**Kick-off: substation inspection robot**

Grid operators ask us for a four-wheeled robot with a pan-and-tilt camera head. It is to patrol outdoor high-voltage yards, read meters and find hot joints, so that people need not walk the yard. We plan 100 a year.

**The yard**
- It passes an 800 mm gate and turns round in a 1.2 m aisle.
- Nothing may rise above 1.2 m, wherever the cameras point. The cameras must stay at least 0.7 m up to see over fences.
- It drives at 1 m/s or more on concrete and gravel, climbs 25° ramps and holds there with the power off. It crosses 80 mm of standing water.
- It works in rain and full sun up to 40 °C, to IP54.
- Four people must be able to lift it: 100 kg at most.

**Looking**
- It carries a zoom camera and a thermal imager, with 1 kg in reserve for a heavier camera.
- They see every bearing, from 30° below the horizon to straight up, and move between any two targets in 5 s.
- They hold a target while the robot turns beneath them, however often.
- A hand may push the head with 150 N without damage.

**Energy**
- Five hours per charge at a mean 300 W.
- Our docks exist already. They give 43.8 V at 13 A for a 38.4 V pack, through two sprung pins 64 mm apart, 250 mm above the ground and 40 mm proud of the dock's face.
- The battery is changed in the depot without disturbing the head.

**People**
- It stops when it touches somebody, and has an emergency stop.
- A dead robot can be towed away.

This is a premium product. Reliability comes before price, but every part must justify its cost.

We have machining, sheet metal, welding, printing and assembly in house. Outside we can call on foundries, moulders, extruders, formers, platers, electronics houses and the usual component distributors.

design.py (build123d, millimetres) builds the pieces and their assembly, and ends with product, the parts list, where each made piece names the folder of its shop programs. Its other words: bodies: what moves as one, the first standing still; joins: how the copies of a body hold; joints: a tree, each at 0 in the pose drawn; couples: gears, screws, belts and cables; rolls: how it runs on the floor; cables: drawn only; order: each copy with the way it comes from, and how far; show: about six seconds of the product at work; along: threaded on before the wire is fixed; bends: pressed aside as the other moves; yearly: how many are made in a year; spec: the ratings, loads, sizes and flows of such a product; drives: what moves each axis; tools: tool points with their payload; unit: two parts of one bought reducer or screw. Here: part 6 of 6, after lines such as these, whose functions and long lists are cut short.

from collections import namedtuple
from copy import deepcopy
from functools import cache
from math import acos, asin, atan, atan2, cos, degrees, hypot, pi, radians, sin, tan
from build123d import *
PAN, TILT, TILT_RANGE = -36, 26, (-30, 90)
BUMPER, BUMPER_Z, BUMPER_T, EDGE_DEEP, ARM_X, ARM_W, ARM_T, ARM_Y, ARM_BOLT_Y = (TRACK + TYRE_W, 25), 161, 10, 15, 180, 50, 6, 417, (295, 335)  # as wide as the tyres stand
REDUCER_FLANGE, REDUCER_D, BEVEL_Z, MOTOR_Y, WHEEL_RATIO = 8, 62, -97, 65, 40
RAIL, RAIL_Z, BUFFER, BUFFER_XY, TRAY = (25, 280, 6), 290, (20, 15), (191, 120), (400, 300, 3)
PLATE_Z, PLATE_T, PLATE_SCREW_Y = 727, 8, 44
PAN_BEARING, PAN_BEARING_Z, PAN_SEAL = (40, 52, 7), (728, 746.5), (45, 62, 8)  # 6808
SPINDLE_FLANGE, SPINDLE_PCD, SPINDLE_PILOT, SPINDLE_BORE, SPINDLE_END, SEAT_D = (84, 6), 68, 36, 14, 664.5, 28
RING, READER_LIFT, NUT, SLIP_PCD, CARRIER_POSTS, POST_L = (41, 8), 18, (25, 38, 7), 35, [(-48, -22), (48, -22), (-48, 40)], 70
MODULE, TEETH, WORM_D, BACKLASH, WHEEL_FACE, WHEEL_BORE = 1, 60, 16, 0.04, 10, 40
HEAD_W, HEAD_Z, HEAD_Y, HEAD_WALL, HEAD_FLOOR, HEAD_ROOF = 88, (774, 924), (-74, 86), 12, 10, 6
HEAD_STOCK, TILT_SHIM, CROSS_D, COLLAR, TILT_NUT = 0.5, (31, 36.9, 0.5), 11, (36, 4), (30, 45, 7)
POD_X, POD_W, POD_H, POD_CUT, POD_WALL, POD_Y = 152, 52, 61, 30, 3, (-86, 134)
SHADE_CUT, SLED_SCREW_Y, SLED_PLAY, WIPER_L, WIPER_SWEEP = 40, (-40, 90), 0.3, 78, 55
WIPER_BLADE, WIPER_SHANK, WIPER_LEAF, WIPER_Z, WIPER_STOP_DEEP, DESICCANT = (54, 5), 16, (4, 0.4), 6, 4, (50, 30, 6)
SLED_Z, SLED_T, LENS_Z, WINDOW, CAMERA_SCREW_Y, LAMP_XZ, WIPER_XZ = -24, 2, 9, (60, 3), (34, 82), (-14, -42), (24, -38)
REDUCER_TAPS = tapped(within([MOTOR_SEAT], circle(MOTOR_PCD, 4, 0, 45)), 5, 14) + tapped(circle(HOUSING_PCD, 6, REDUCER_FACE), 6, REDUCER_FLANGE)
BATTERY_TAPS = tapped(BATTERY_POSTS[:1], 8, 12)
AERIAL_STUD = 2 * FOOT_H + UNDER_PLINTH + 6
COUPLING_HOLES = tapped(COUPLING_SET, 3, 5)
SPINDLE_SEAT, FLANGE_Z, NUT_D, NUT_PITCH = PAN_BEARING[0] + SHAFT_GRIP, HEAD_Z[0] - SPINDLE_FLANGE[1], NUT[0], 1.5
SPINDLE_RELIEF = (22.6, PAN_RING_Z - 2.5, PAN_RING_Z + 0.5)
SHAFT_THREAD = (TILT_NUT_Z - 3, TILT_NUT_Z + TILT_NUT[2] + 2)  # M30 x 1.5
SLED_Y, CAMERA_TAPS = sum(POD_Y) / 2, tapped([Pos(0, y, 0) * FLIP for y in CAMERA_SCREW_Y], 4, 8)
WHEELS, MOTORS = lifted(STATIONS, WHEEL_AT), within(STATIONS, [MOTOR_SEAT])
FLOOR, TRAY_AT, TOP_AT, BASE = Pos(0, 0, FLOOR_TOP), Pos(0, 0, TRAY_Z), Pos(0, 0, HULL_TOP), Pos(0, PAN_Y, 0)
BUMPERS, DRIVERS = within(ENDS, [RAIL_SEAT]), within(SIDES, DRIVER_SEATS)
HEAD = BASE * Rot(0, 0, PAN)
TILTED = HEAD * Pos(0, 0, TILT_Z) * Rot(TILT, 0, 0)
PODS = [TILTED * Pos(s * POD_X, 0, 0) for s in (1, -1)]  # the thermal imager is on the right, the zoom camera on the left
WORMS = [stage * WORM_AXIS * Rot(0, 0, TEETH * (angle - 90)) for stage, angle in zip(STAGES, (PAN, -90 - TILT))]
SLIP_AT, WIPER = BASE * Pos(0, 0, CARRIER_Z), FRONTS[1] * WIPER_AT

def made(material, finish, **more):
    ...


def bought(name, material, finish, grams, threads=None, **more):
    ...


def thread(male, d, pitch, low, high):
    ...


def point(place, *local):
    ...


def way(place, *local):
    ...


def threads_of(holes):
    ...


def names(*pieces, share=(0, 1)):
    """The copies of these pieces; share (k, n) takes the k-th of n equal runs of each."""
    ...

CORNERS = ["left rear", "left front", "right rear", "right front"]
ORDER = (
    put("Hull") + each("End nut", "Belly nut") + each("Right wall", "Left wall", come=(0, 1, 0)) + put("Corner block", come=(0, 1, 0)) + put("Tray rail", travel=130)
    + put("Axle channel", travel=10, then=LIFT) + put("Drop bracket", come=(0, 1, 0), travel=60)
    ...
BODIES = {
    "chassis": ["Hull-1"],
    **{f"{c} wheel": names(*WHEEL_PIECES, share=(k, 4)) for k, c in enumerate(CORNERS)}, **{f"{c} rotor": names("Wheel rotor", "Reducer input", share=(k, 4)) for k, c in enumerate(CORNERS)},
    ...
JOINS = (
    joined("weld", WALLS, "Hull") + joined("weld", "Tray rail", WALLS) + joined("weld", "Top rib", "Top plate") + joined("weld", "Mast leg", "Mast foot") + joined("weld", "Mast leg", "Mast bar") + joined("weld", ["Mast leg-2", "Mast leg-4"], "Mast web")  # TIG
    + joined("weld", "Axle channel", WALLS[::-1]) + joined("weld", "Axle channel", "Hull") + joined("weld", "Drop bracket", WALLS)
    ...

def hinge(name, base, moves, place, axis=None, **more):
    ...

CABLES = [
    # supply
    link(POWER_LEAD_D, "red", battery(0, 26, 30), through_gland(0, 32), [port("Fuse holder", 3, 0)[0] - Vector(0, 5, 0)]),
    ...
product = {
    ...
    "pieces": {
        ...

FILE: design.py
        "Track sensor nut": bought("panel nut M18x1", "brass C360", "nickel", 8.3, thread(False, 18, 1, 0, 4)),
        "Microphone": bought("outdoor electret microphone M12, IP67, 30 Hz to 16 kHz", "aluminium 6061-T6", "black anodised aluminium", 10, thread(True, 12, 1, -20, 0)),
        "Microphone nut": bought("panel nut M12x1", "brass C360", "nickel", 4.7, thread(False, 12, 1, 0, 4)),
        "Charge socket": bought("capped charging socket M20, 2 poles, 20 A", "zinc", "dark grey paint", 30, thread(True, 20, 1, -16, 0)),
        "Socket nut": bought("panel nut M20x1", "brass C360", "nickel", 7.7, thread(False, 20, 1, 0, 4)),
        "Breather": bought("membrane breather M12, IP67", "PA6", "black plastic", 3, thread(True, 12, 1.5, -10, 0)),
        "Breather nut": bought("panel nut M12x1.5", "brass C360", "nickel", 4.7, thread(False, 12, 1.5, 0, 4)),
        "Main switch": bought("battery isolator switch 48 V 100 A, IP67, M40 body", "PA6", "black plastic", 110, thread(True, 40, 1.5, -14, 0)),
        "Main knob": bought("battery isolator switch 48 V 100 A, IP67, M40 body", "PA6", "black plastic", 12),
        "Isolator nut": bought("panel nut M40x1.5", "PA6", "black plastic", 5.3, thread(False, 40, 1.5, 0, 6)),
        "Reset button": bought("sealed push button M16, IP67, one NO contact", "PA6", "blue plastic", 10, thread(True, 16, 1, -24, 0)),
        "Tow switch": bought("sealed key switch M16, IP65, two changeover contacts of 3 A", "zinc", "chrome", 30, thread(True, 16, 1, -30, 0)),
        "Switch nut": bought("panel nut M16x1", "PA6", "grey plastic", 0.5, thread(False, 16, 1, 0, 4)),
        "Sonar seal": bought("flat sealing washer 18 x 24 x 1", "rubber EPDM", "black rubber", 0.5),
        "Charge socket seal": bought("flat sealing washer 20 x 26 x 1", "rubber EPDM", "black rubber", 0.5),
        "Breather seal": bought("flat sealing washer 12 x 17 x 1", "rubber EPDM", "black rubber", 0.5),
        "Main switch seal": bought("flat sealing washer 40 x 48 x 1", "rubber EPDM", "black rubber", 0.5),
        "Stop button seal": bought("flat sealing washer 16 x 26 x 1", "rubber EPDM", "black rubber", 0.5),
        "Dome base seal": bought("flat sealing washer 12 x 52 x 1", "rubber EPDM", "black rubber", 0.5),
        "Aerial seal": bought("flat sealing washer 16 x 19 x 1", "rubber EPDM", "black rubber", 0.5),
        "Lamp seal": bought("flat sealing washer 16 x 20 x 1", "rubber EPDM", "black rubber", 0.5),
        "Drop sensor seal": bought("flat sealing washer 18 x 24 x 1", "rubber EPDM", "black rubber", 0.5),
        "Reset button seal": bought("flat sealing washer 16 x 20 x 1", "rubber EPDM", "black rubber", 0.5),
        "Tow switch seal": bought("flat sealing washer 16 x 22 x 1", "rubber EPDM", "black rubber", 0.5),
        "Microphone seal": bought("flat sealing washer 12 x 17 x 1", "rubber EPDM", "black rubber", 0.5),
        "Wiper seal": bought("flat sealing washer 10 x 15 x 1", "rubber EPDM", "black rubber", 0.5),
        "Grommet": bought("sealing grommet 9 x 3, bore 3", "rubber EPDM", "black rubber", 1),
        "Wall grommet": bought("sealing grommet 9 x 2.5, bore 3", "rubber EPDM", "black rubber", 1),
        "Filter fan": bought("snap-in filter fan for a 92 x 92 opening, IP54, 12 V 2.5 W, 25 m3/h, with G3 mat and gasket", "ABS V0", "black plastic", 155),
        "Fan mat": bought("snap-in filter fan for a 92 x 92 opening, IP54, 12 V 2.5 W, 25 m3/h, with G3 mat and gasket", "felt", "dark grey felt", 3),
        "Fan gasket": bought("snap-in filter fan for a 92 x 92 opening, IP54, 12 V 2.5 W, 25 m3/h, with G3 mat and gasket", "foam", "black foam", 2),
        "Bearing housing": made("aluminium 6061-T6", "black anodised aluminium"),
        "Housing seal": {"bought": "ORING 52x2"},
        "Axle": made("stainless steel 303", "stainless steel"),
        "Axle spacer": made("free-cutting steel 11SMnPb30", "blackened steel"),
        "Axle clip": bought("external circlip DIN 471 25 x 1.2", "spring steel", "blackened steel", 2, flexible=True),
        "Axle bearing outer": {"bought": "BEARING 6205"},
        "Axle bearing inner": {"bought": "BEARING 6205"},
        "Axle seal": bought("rotary shaft seal 30 x 52 x 7, type AS, nbr", "rubber", "black rubber", 20),
        "Axle key": bought("parallel key DIN 6885 A 6 x 6 x 28", "steel C45", "steel", 7.5),
        "Reducer case": bought("right-angle planetary reducer 60, 40:1, 30 N m, 60 peak, keyed input 14, keyed hollow output 20", "aluminium A380", "grey paint", 1100, threads_of(REDUCER_TAPS)),
        "Reducer output": bought("right-angle planetary reducer 60, 40:1, 30 N m, 60 peak, keyed input 14, keyed hollow output 20", "alloy steel 42CrMo4", "steel", 500),
        "Reducer input": bought("right-angle planetary reducer 60, 40:1, 30 N m, 60 peak, keyed input 14, keyed hollow output 20", "alloy steel 42CrMo4", "steel", 120),
        "Housing screw": {"bought": "ISO4762 M6x25", "finish": "stainless steel"},
        "Wheel motor": bought("brushless servo motor 60, 36 V 250 W, 3000 rpm, 0.8 N m, with 24 V spring brake 0.75 N m and 2500-line encoder", "aluminium 6061-T6", "black paint", 360),
        "Wheel stator": bought("brushless servo motor 60, 36 V 250 W, 3000 rpm, 0.8 N m, with 24 V spring brake 0.75 N m and 2500-line encoder", "copper", "copper", 530),
        "Wheel rotor": bought("brushless servo motor 60, 36 V 250 W, 3000 rpm, 0.8 N m, with 24 V spring brake 0.75 N m and 2500-line encoder", "steel C45", "steel", 390),
        "Wheel brake": bought("brushless servo motor 60, 36 V 250 W, 3000 rpm, 0.8 N m, with 24 V spring brake 0.75 N m and 2500-line encoder", "mild steel S235", "zinc steel", 300),
        "Wheel encoder": bought("brushless servo motor 60, 36 V 250 W, 3000 rpm, 0.8 N m, with 24 V spring brake 0.75 N m and 2500-line encoder", "PA6", "black plastic", 50),
        "Motor screw": {"bought": "ISO4762 M5x20", "finish": "stainless steel"},
        "Rim": made("aluminium 6061-T6", "aluminium", inside="black paint"),
        "Tyre": bought("tubeless pneumatic tyre 4.10/3.50-5, block tread, 300 x 104, 140 kg", "rubber", "#4b4c4a rubber", 1500),
        "Valve": bought("snap-in tyre valve for an 11.3 mm hole, bent 90 degrees", "rubber", "black rubber", 14),
        "Rim ring": made("aluminium 5052-H32", "black paint"),
        "Rim screw": {"bought": "ISO4762 M5x16", "finish": "stainless steel"},
        "Wheel washer": bought("shaft end washer M8, 32 x 4", "stainless steel 304", "stainless steel", 24),
        "Wheel bolt": {"bought": "ISO4017 M8x20", "finish": "stainless steel"},
        "Motor driver": bought("CAN servo drive 24 to 60 V, 10 A, 20 A peak, with two-channel safe torque off, 24 V logic input and through terminals for the brake", "aluminium 6061-T6", "black paint", 280),
        "Driver screw": {"bought": "ISO4762 M3x6", "finish": "stainless steel"},
        "Reserve battery": bought("buffer battery 24 V 0.7 Ah, LiFePO4, with its own charger and fuse", "ABS V0", "black plastic", 250),
        "Brake chopper": bought("brake chopper with 4.7 ohm resistor, 47 V, 100 W, 450 W peak", "aluminium 6061-T6", "aluminium", 230),
        "Wall unit screw": {"bought": "ISO4762 M3x6", "finish": "stainless steel"},
        "Battery tray": made("aluminium 5052-H32", "aluminium"),
        "Battery": bought("LiFePO4 battery 38.4 V 50 Ah, 80 A peak, one port for load and charge, with protection, balancing and thermistor", "ABS V0", "#27508f plastic", 17000, threads_of(BATTERY_TAPS)),
        "Terminal fuse": bought("battery terminal fuse 60 A 58 V, breaks 2 kA, with M8 bolt and insulating boot", "PA6", "red plastic", 45, thread(True, 8, 1.25, -9, 0)),
        "Battery pad": made("foam", "black foam"),
        "Battery strap": made("aluminium 5052-H32", "aluminium"),
        "Floor screw": {"bought": "ISO7380 M5x16", "finish": "stainless steel"},
        "Strap screw": {"bought": "ISO7380 M5x12", "finish": "stainless steel"},
        "Strap nut": {"bought": "ISO4032 M5"},
        "Power panel": made("aluminium 5052-H32", "aluminium"),
        "Cable gland": bought("cable gland M16x1.5 with strain relief, for 4.5 to 10 mm", "PA6", "grey plastic", 6, thread(True, 16, 1.5, -8, 0)),
        "Gland nut": bought("gland nut M16x1.5", "PA6", "grey plastic", 1, thread(False, 16, 1.5, 0, 4)),
        "Edge trim": bought("push-on rubber edge trim for 3 mm sheet, 7 x 10, 300 long", "rubber EPDM", "black rubber", 16),
        "Foot nut": {"bought": "ISO4032 M5"},
        "Buffer": bought("rubber buffer 20 x 15, M5 stud and M5 thread", "rubber NR", "black rubber", 12, thread(True, 5, 0.8, -RAIL[2], 0) + thread(False, 5, 0.8, BUFFER[1] - 7, BUFFER[1])),
        "Electronics tray": made("aluminium 5052-H32", "aluminium"),
        "Tray screw": {"bought": "ISO4762 M5x8", "finish": "stainless steel"},
        "Fuse holder": bought("fuse holder with 40 A 58 V fuse", "PA6", "black plastic", 60),
        "Fuse block": bought("three-way blade fuse block with minus bar, 2 x 10 A and 20 A, 58 V", "PA6", "black plastic", 80),
        "Contactor": bought("DC contactor 48 V 80 A, 24 V coil, with mirror contact", "PA6", "black plastic", 260),
        "Safety relay": bought("configurable safety relay 24 V: three two-channel inputs, reset, muting and feedback inputs, four 3 A outputs", "PA6", "yellow plastic", 170),
        "Precharge resistor": bought("aluminium-clad resistor 47 ohm 50 W", "aluminium 6061-T6", "gold", 35),
        "Computer": bought("fanless computer 15 to 36 V, 35 W, starts on its supply, three CAN ports, six serial ports, audio in and out, 24 V inputs and outputs", "aluminium 6061-T6", "dark grey paint", 1600),
        "Converter 24 V": bought("isolated converter 36 V to 24 V, 200 W, with remote on/off input", "aluminium 6061-T6", "aluminium", 300),
        "Converter 12 V": bought("isolated converter 36 V to 12 V, 100 W, with remote on/off input", "aluminium 6061-T6", "aluminium", 260),
        "Inertial unit": bought("inertial unit with GNSS receiver, 12 V, RS-422, 5 V feed for the aerial", "aluminium 6061-T6", "orange paint", 70),
        "Radio": bought("5 GHz wireless bridge 12 V 8 W, two aerial ports", "aluminium 6061-T6", "grey paint", 260),
        "Network switch": bought("five-port Ethernet switch 12 V 3 W", "aluminium 6061-T6", "dark grey paint", 170),
        "Panel unit screw": {"bought": "ISO4762 M3x6", "finish": "stainless steel"},
        "Tray unit screw": {"bought": "ISO4762 M3x6", "finish": "stainless steel"},
        "Top unit screw": {"bought": "ISO4762 M3x6", "finish": "stainless steel"},
        "Power board": made("FR4", "green"),
        "Control board": made("FR4", "green"),
        "Axis board": made("FR4", "green"),
        "Board spacer": bought("spacer sleeve 6 x 3.2 x 6", "PA6", "white plastic", 0.2),
        "Board screw": {"bought": "ISO4762 M3x12", "finish": "stainless steel"},
        "Top plate": made("aluminium 5052-H32", "aluminium"),
        "Top gasket": made("foam", "black foam"),
        "Top spacer": bought("aluminium spacer 9 x 5.3 x 1.2", "aluminium 6061-T6", "black anodised aluminium", 0.13),
        "Top rib": made("aluminium 5052-H32", "aluminium"),
        "Top screw": {"bought": "ISO4762 M5x12", "finish": "stainless steel"},
        "Top grommet": bought("rubber grommet 30 x 3, bore 24", "rubber EPDM", "black rubber", 3),
        "Mast grommet": bought("rubber grommet 60 x 9, bore 54", "rubber EPDM", "black rubber", 9),
        "Air grommet": bought("rubber grommet 60 x 3, bore 54", "rubber EPDM", "black rubber", 5),
        "Deck seal": made("foam", "black foam"),
        "Lidar grommet": bought("rubber pipe grommet for a 100 mm pipe, hole 108", "rubber EPDM", "black rubber", 14),
        "Lidar stand": made("aluminium 6061-T6", "aluminium"),
        "Stand screw": {"bought": "ISO4762 M4x10", "finish": "stainless steel"},
        "Lidar base": bought("16-line lidar 12 V 8 W, 80 m", "aluminium 6061-T6", "grey paint", 350),
        "Lidar window": bought("16-line lidar 12 V 8 W, 80 m", "PC", "black plastic", 250),
        "Lidar screw": {"bought": "ISO4762 M4x12", "finish": "stainless steel"},
        "Mast foot": made("aluminium 5052-H32", "aluminium"),
        "Mast leg": made("aluminium 6063-T6", "aluminium"),
        "Mast web": made("aluminium 5052-H32", "aluminium"),
        "Socket shelf": made("aluminium 5052-H32", "aluminium"),
        "Deck socket": bought("panel socket M23, 19 poles", "zinc", "nickel", 45, thread(True, 20, 1, -14, 0) + thread(True, 23, 1, 3, 15)),
        "Deck socket nut": bought("panel nut M20x1", "brass C360", "nickel", 7.7, thread(False, 20, 1, 0, 4)),
        "Deck plug": bought("cable plug M23, 19 poles", "zinc", "nickel", 60, thread(False, 23, 1, 5, 15)),
        "Coax coupler": bought("SMA bulkhead coupler", "brass C360", "gold", 5, thread(True, 6.35, 0.706, -12, 0)),
        "Coax nut": bought("SMA panel nut 1/4-36", "brass C360", "gold", 0.4, thread(False, 6.35, 0.706, 0, 2)),
        "Mast bar": made("aluminium 5052-H32", "aluminium"),
        "Mast bolt": {"bought": "ISO4762 M8x25", "finish": "stainless steel"},
        "Mast nut": {"bought": "ISO7040 M8"},
        "Deck": made("ASA", "white paint"),
        "Deck sill": made("ASA", "white plastic"),

        "Sill grommet": bought("sealing grommet 9 x 4, bore 4", "rubber EPDM", "black rubber", 1),
        "Side post": made("ASA", "white plastic"),
        "Front post": made("ASA", "white plastic"),
        "Post insert": {"bought": "INSERT M5x8"},
        "Deck screw": {"bought": "ISO4762 M5x14", "finish": "stainless steel"},
        "Upper lens": made("acrylic", "#2a22a0 plastic"),
        "Middle lens": made("acrylic", "#2a22a0 plastic"),
        "Lower lens": made("acrylic", "#2a22a0 plastic"),
        "Status lamp": bought("LED module 12 V 0.7 W, three lamps, self-adhesive", "PC", "white plastic", 8),
        "Aerial foot": made("ASA", "white plastic"),
        "Aerial": bought("stub aerial 5 GHz 5 dBi, M16 bulkhead stud", "ABS", "black plastic", 70, thread(True, 16, 1, -AERIAL_STUD, 8 - AERIAL_STUD)),
        "Aerial nut": bought("panel nut M16x1", "brass C360", "nickel", 6.2, thread(False, 16, 1, 0, 4)),
        "Dome base": bought("GNSS dome aerial 5 V, M12 stud", "zinc", "black plastic", 60, thread(True, 12, 1, -16, 0)),
        "Dome": bought("GNSS dome aerial 5 V, M12 stud", "ASA", "#d2a48c plastic", 40),
        "Dome nut": bought("panel nut M12x1", "brass C360", "nickel", 4.7, thread(False, 12, 1, 0, 4)),
        "Stop button": bought("sealed outdoor emergency stop, IP67, M16 body, 30 mm mushroom, two NC channels", "PA6", "black plastic", 18, thread(True, 16, 1, -12, 0)),
        "Stop head": bought("sealed outdoor emergency stop, IP67, M16 body, 30 mm mushroom, two NC channels", "PA6", "red plastic", 7),
        "Stop nut": bought("panel nut M16x1", "PA6", "grey plastic", 0.5, thread(False, 16, 1, 0, 4)),
        "Tower": made("aluminium 5052-H32", "white paint"),
        "Tower front": made("aluminium 5052-H32", "white paint"),
        "Tower base": made("aluminium 5052-H32", "white paint"),
        "Door frame": made("aluminium 5052-H32", "white paint"),
        "Sensor hood": made("aluminium 5052-H32", "white paint"),
        "Hood cheek": made("aluminium 5052-H32", "white paint"),
        "Right fairing": made("PETG", "white paint"),
        "Left fairing": made("PETG", "white paint"),
        "Tower screw": {"bought": "ISO7380 M5x8", "finish": "stainless steel"},
        "Tower gasket": made("foam", "white foam"),
        "Speaker": bought("waterproof speaker 40 mm, 8 ohm 2 W", "mild steel S235", "black plastic", 12),
        "Vent filter": bought("air filter mat G3, 5 thick, cut to 86 x 93.5", "felt", "dark grey felt", 2),
        "Vent holder": made("PETG", "black plastic"),
        "Door gasket": made("foam", "white foam"),
        "Door": made("aluminium 5052-H32", "white paint"),
        "Door bar": made("aluminium 6063-T6", "aluminium"),
        "Door spacer": bought("aluminium spacer 8 x 4.3 x 2", "aluminium 6061-T6", "black anodised aluminium", 0.2),
        "Door screw": {"bought": "ISO7380 M4x10", "finish": "blackened steel"},
        "Power switch": bought("sealed snap-in rocker switch 30 x 22 with bezel, on-off, two poles, 16 A", "PA6", "black plastic", 14),
        "Switch bezel": bought("sealed snap-in rocker switch 30 x 22 with bezel, on-off, two poles, 16 A", "PA6", "white plastic", 3),
        "Pan plate": made("aluminium 5052-H32", "white paint"),
        "Plate screw": {"bought": "ISO7380 M6x16", "finish": "stainless steel"},
        "Neck": made("aluminium 6061-T6", "white paint"),
        "Neck O-ring": {"bought": "ORING 132x2"},
        "Neck washer": bought("bonded seal M6, 6.7 x 11 x 1", "stainless steel 304", "stainless steel", 0.4),
        "Neck screw": {"bought": "ISO4762 M6x35", "finish": "stainless steel"},
        "Pan bearing outer": bought("thin-section ball bearing 6808, 40 x 52 x 7", "bearing steel 100Cr6", "ground steel", 16),
        "Pan bearing inner": bought("thin-section ball bearing 6808, 40 x 52 x 7", "bearing steel 100Cr6", "ground steel", 16),
        "Pan seal": bought("rotary shaft seal 45 x 62 x 8, type A, nbr", "rubber", "black rubber", 24),
        "Spindle": made("stainless steel 303", "stainless steel", threads=thread(True, NUT_D, NUT_PITCH, SPINDLE_END, SPINDLE_RELIEF[1])),
        "Spindle screw": {"bought": "ISO7380 M5x16", "finish": "stainless steel"},
        "Pan spacer": made("aluminium 6061-T6", "aluminium"),
        "Bearing spacer": made("stainless steel 303", "stainless steel"),
        "Nut washer": bought("support washer DIN 988 25 x 35 x 2", "spring steel", "steel", 7.4),
        "Lock nut": bought("slotted lock nut KM5, M25x1.5", "steel C45", "zinc steel", 28, thread(False, NUT_D, NUT_PITCH, 0, NUT[2])),
        "Standoff": bought("hexagon standoff M4 x 70, male and female", "brass C360", "nickel", 24, thread(True, 4, 0.7, 0, PLATE_T - 0.5) + thread(False, 4, 0.7, -POST_L, 10 - POST_L)),
        "Slip ring plate": made("aluminium 5052-H32", "aluminium"),
        "Standoff screw": {"bought": "ISO4762 M4x10", "finish": "stainless steel"},
        "Slip ring": bought("capsule slip ring 22 mm, two Ethernet channels and 6 ways of 4 A", "PA6", "black plastic", 35),
        "Slip ring rotor": bought("capsule slip ring 22 mm, two Ethernet channels and 6 ways of 4 A", "PA6", "gold", 10),
        "Drive sleeve": bought("silicone reducing sleeve, bore 8, 11 to 14 outside, 25 long", "silicone", "white rubber", 2),
        "Slip ring screw": {"bought": "ISO7380 M4x8", "finish": "stainless steel"},
        "Worm block": made("aluminium 6061-T6", "aluminium"),
        "Pan block screw": {"bought": "ISO4762 M5x14", "finish": "stainless steel"},
        "Tilt block screw": {"bought": "ISO7380 M5x20", "finish": "stainless steel"},
        "Block seal": bought("bonded seal M5, 5.7 x 10 x 1", "stainless steel 304", "stainless steel", 0.3),
        "Worm wheel": bought("throated bronze worm wheel, module 1, 60 teeth, 10 N m, without hub or keyway, bored 40 H7, faces ground", "phosphor bronze", "bronze", 138),
        "Wheel key": bought("parallel key DIN 6885 A 8 x 7 x 20", "steel C45", "steel", 8),
        "Clutch cheek": made("aluminium 6061-T6", "dark grey anodised aluminium"),
        "Disc spring": bought("disc spring DIN 2093 C 63, 63 x 31 x 1.8, 4.15 free, 2500 N at 3.5", "spring steel", "blackened steel", 33),
        "Worm": bought("hardened and ground worm shaft, module 1, one start, pitch 16, journals 8", "case-hardening steel 16MnCr5", "ground steel", 62),
        "Worm coupling": bought("Oldham coupling 15 x 15, bores 8 and 6.35, 0.8 N m", "aluminium 6061-T6", "aluminium", 6, threads_of(COUPLING_HOLES)),
        "Worm set screw": {"bought": "ISO4026 M3x4"},
        "Far bearing outer": {"bought": "BEARING 698"},
        "Far bearing inner": {"bought": "BEARING 698"},
        "Near bearing outer": {"bought": "BEARING 698"},
        "Near bearing inner": {"bought": "BEARING 698"},
        "Worm shim": bought("shim ring DIN 988 13 x 19 x 0.3, picked to leave no end play", "spring steel", "steel", 0.35),
        "Worm clip": bought("internal circlip DIN 472 19 x 1", "spring steel", "blackened steel", 0.8, flexible=True),
        "Stepper": bought("two-phase stepper, NEMA 23 flange with plain holes, 41 long, shaft 8 long with flat, 1.5 A, 0.55 N m", "laminated steel", "black paint", 340),
        "Stepper rotor": bought("two-phase stepper, NEMA 23 flange with plain holes, 41 long, shaft 8 long with flat, 1.5 A, 0.55 N m", "stainless steel 303", "ground steel", 110),
        "Stepper screw": {"bought": "ISO4762 M5x12", "finish": "stainless steel"},
        "Encoder ring": bought("magnetic encoder ring and reader 41, bore 28, absolute 18 bit", "stainless steel 430", "dark grey paint", 40),
        "Encoder reader": bought("magnetic encoder ring and reader 41, bore 28, absolute 18 bit", "aluminium 6061-T6", "blue paint", 20),
        "Reader screw": {"bought": "ISO4762 M3x8", "finish": "stainless steel"},
        "Head frame": made("aluminium 6063-T6", "white paint"),
        "Head gasket": made("foam", "black foam"),
        "Cover spacer": bought("stainless spacer 6 x 4.2 x 2", "stainless steel 303", "stainless steel", 0.2),
        "Head cover": made("aluminium 6061-T6", "white paint"),
        "Cover screw": {"bought": "ISO4762 M4x14", "finish": "stainless steel"},
        "Type plate": made("aluminium 5052-H32", "white paint"),
        "Type plate screw": {"bought": "ISO7380 M3x6", "finish": "stainless steel"},
        "Tilt carrier": made("aluminium 6061-T6", "white paint"),
        "Carrier O-ring": {"bought": "ORING 45x1.5"},
        "Carrier screw": {"bought": "ISO10642 M3x12", "finish": "stainless steel"},
        "Tilt seal": bought("rotary shaft seal 25 x 40 x 7, type AS, nbr", "rubber", "black rubber", 12),
        "Tilt bearing outer": {"bought": "BEARING 6805"},
        "Tilt bearing inner": {"bought": "BEARING 6805"},
        "Tilt shim": bought("shim ring for a 37 mm bearing seat, 31 x 36.9 x 0.5, picked from 0.3 to 0.7", "spring steel", "steel", 1.2),
        "Tilt shaft": made("stainless steel 303", "stainless steel", threads=thread(True, TILT_NUT[0], NUT_PITCH, *SHAFT_THREAD)),
        "Tilt nut": bought("slotted lock nut KM6, M30x1.5", "steel C45", "zinc steel", 43, thread(False, TILT_NUT[0], NUT_PITCH, 0, TILT_NUT[2])),
        "Sensor plate": made("aluminium 6061-T6", "aluminium"),
        "Sensor screw": {"bought": "ISO10642 M4x16", "finish": "stainless steel"},
        "Stop pin": bought("grooved pin ISO 8740 6 x 12", "free-cutting steel 11SMnPb30", "steel", 2.7),
        "Limit switch": bought("sub-miniature lever microswitch 20 mm, 5 A", "PBT-GF30", "black plastic", 2),
        "Limit lever": bought("sub-miniature lever microswitch 20 mm, 5 A", "stainless steel 304", "stainless steel", 0.1, flexible=True),
        "Limit screw": {"bought": "ISO4762 M2x10", "finish": "stainless steel"},
        "Trip ring": made("free-cutting steel 11SMnPb30", "blackened steel"),
        "Trip pin": bought("grooved pin ISO 8740 6 x 36", "free-cutting steel 11SMnPb30", "steel", 8),
        "Trip set screw": {"bought": "ISO4026 M5x8"},
        "Pod flange": made("stainless steel 303", "stainless steel"),
        "Pod key": bought("parallel key DIN 6885 A 8 x 7 x 18", "steel C45", "steel", 7),
        "Pod clip": bought("external circlip DIN 471 24 x 1.2", "spring steel", "blackened steel", 2, flexible=True),
        "Right pod": made("aluminium 6063-T6", "white paint"),
        "Left pod": made("aluminium 6063-T6", "white paint"),
        "Pod screw": {"bought": "ISO7380 M5x8", "finish": "stainless steel"},
        "Pod plug": bought("sealing hole plug 10 mm", "TPE", "white plastic", 0.5),
        "Pod gasket": made("rubber EPDM", "black rubber"),
        "Pod cover": made("aluminium 5052-H32", "#d9d6d0 paint"),
        "Desiccant": bought("self-adhesive silica gel pack, 8 g", "PC", "white plastic", 10),
        "Thermal front": made("aluminium 5052-H32", "white paint"),
        "Camera front": made("aluminium 5052-H32", "white paint"),
        "Rear screw": {"bought": "ISO7380 M3x12", "finish": "blackened steel"},
        "Front screw": {"bought": "ISO7380 M3x14", "finish": "blackened steel"},
        "Germanium window": bought("coated germanium window 60 x 3", "glass", "#3a2f4a paint", 45),
        "Glass window": bought("optical glass window 60 x 3", "glass", "clear", 21),
        "Lamp": bought("LED spot lamp M16, 12 V 3 W", "aluminium 6061-T6", "chrome", 18, thread(True, 16, 1, -24, 0)),
        "Lamp nut": bought("panel nut M16x1", "brass C360", "nickel", 7.4, thread(False, 16, 1, 0, 4)),
        "Wiper motor": bought("wiper gear motor 16 mm, 12 V, 30 rpm, 0.15 N m, lip seal on its shaft, IP66", "mild steel S235", "zinc steel", 35, thread(True, 10, 0.75, 0, WIPER_Z - 1)),
        "Wiper shaft": bought("wiper gear motor 16 mm, 12 V, 30 rpm, 0.15 N m, lip seal on its shaft, IP66", "stainless steel 303", "steel", 2),
        "Wiper nut": bought("panel nut M10x0.75", "brass C360", "nickel", 1.7, thread(False, 10, 0.75, 0, 3)),
        "Wiper arm": bought("leaf-sprung camera wiper arm 80 mm with rubber blade, 1.2 N, for a 4 mm shaft with a flat", "stainless steel 304", "blackened steel", 3),
        "Wiper spring": bought("leaf-sprung camera wiper arm 80 mm with rubber blade, 1.2 N, for a 4 mm shaft with a flat", "spring steel", "blackened steel", 0.6, flexible=True),
        "Wiper blade": bought("leaf-sprung camera wiper arm 80 mm with rubber blade, 1.2 N, for a 4 mm shaft with a flat", "rubber EPDM", "black rubber", 1),
        "Wiper stop": bought("grooved pin ISO 8740 3 x 12, A1", "stainless steel 303", "stainless steel", 0.7),
        "Sled": made("aluminium 5052-H32", "aluminium"),
        "Thermal camera": bought("thermal imager 640 x 512, 25 mm autofocus lens, 12 V 4 W", "aluminium 6061-T6", "black paint", 480, threads_of(CAMERA_TAPS)),
        "Zoom camera": bought("zoom camera block 1080p 30x, 64 degrees wide at most, 12 V 5 W", "aluminium 6061-T6", "black paint", 380, threads_of(CAMERA_TAPS)),
        "Camera screw": {"bought": "ISO7380 M4x8", "finish": "stainless steel"},
        "Sled screw": {"bought": "ISO4026 M3x4"},
        "Right shade": made("aluminium 5052-H32", "white paint"),
        "Left shade": made("aluminium 5052-H32", "white paint"),
        "Shade spacer": bought("aluminium spacer 8 x 3.2 x 12", "aluminium 6061-T6", "black anodised aluminium", 1.4),
        "Shade screw": {"bought": "ISO7380 M3x20", "finish": "blackened steel"},
    },
    "bodies": BODIES,
    "joins": JOINS,
    "joints": [
        *[hinge(f"{c} wheel", "chassis", f"{c} wheel", at, [-1, 0, 0]) for c, at in zip(CORNERS, WHEELS)],
        *[hinge(f"{c} rotor", "chassis", f"{c} rotor", at) for c, at in zip(CORNERS, MOTORS)],
        hinge("pan", "chassis", "head", BASE * Pos(0, 0, PAN_BEARING_Z[1])),
        hinge("tilt", "head", "pods", TILTED, way(TILTED, 1, 0, 0), range=[end - TILT for end in TILT_RANGE]),
        hinge("pan worm", "chassis", "pan worm", WORMS[0]),
        hinge("tilt worm", "head", "tilt worm", WORMS[1]),
        hinge("wiper", "pods", "wiper", WIPER, range=[0, WIPER_SWEEP]),
    ],
    "couples": [
        *[{"follows": f"{c} rotor", "drive": f"{c} wheel", "ratio": WHEEL_RATIO, "between": [f"Reducer input-{k}", f"Reducer output-{k}"], "unit": True} for k, c in enumerate(CORNERS, 1)],
        {"follows": "pan worm", "drive": "pan", "ratio": TEETH, "between": ["Worm-1", "Worm wheel-1"]},
        {"follows": "tilt worm", "drive": "tilt", "ratio": -TEETH, "between": ["Worm-2", "Worm wheel-2"]},
    ],
    # wheels: 0.8 N m x 40 x 0.9, 75 rpm or 1.18 m/s, each brake 30 N m; head: half of 0.55 N m x 60 x 0.4, held by the self-locking worms; the wiper runs from pin to pin
    "drives": [
        *[{"joint": f"{c} wheel", "by": [f"Wheel stator-{k}", f"Wheel rotor-{k}"], "rated": 28.8, "peak": 55, "speed": 450, "brake": True} for k, c in enumerate(CORNERS, 1)],
        {"joint": "pan", "by": ["Stepper-1", "Stepper rotor-1"], "rated": 6.5, "peak": 10, "speed": 60},
        {"joint": "tilt", "by": ["Stepper-2", "Stepper rotor-2"], "rated": 6.5, "peak": 10, "speed": 30},
        {"joint": "wiper", "by": ["Wiper motor-1", "Wiper shaft-1"], "rated": 0.15, "peak": 0.3, "speed": 180},
    ],
    "bends": [[lever, "Trip pin-1"] for lever in names("Limit lever")],
    "rolls": {"along": [0, 1, 0], "wheels": [[f"{c} wheel", f"Tyre-{k}"] for k, c in enumerate(CORNERS, 1)]},
    "tools": [{"on": "Sled-2", "at": point(PODS[1], 0, 60, LENS_Z), "payload_kg": 1}],
    "cables": CABLES,
    "order": ORDER,
    "show": [
        {"move": {"roll": 600, "pan": -PAN, "tilt": -TILT}, "seconds": 1.6},
        {"move": {"pan": 150, "tilt": 45}, "seconds": 2},
        {"move": {"wiper": WIPER_SWEEP}, "seconds": 0.4},
        {"move": {"wiper": 0}, "seconds": 0.4},
        {"move": {"pan": 215, "tilt": -45}, "seconds": 1.6},
        {"move": {"roll": 0, "pan": 0, "tilt": 0}, "seconds": 2},
    ],
    # fuses and power board are reached through the hatch, pan drive and deck plug through the door; with the robot on blocks the battery comes down on the belly cover, and bares the drives
    "spec": {"grams": 80000, "volts": 38.4, "watts": 300, "ip": 54, "run_hours": 5,
             "loads": [{"on": "Bumper rail-2", "newtons": 600, "way": [0, -1, 0], "at": point(BUMPERS[1], 0, 0, BUMPER_T)},  # all that the tyres can push
                       {"on": "Head frame-1", "newtons": 150, "way": [1, 0, 0], "at": point(HEAD, 0, 0, HEAD_Z[1])},  # a hand
                       {"on": "Left pod-1", "newtons": 150, "way": way(TILTED, 1, 0, 0), "at": point(PODS[1], -POD_W, 0, 0)},  # a hand on a pod, along the tilt axis
                       {"joint": "pan", "newton_metres": 12}, {"joint": "tilt", "newton_metres": 12}]},  # a hand that turns the pods, until the clutches slip
}
for name, piece in product["pieces"].items():
    if "bought" not in piece:
        piece["folder"] = name.lower().replace(" ", "_")
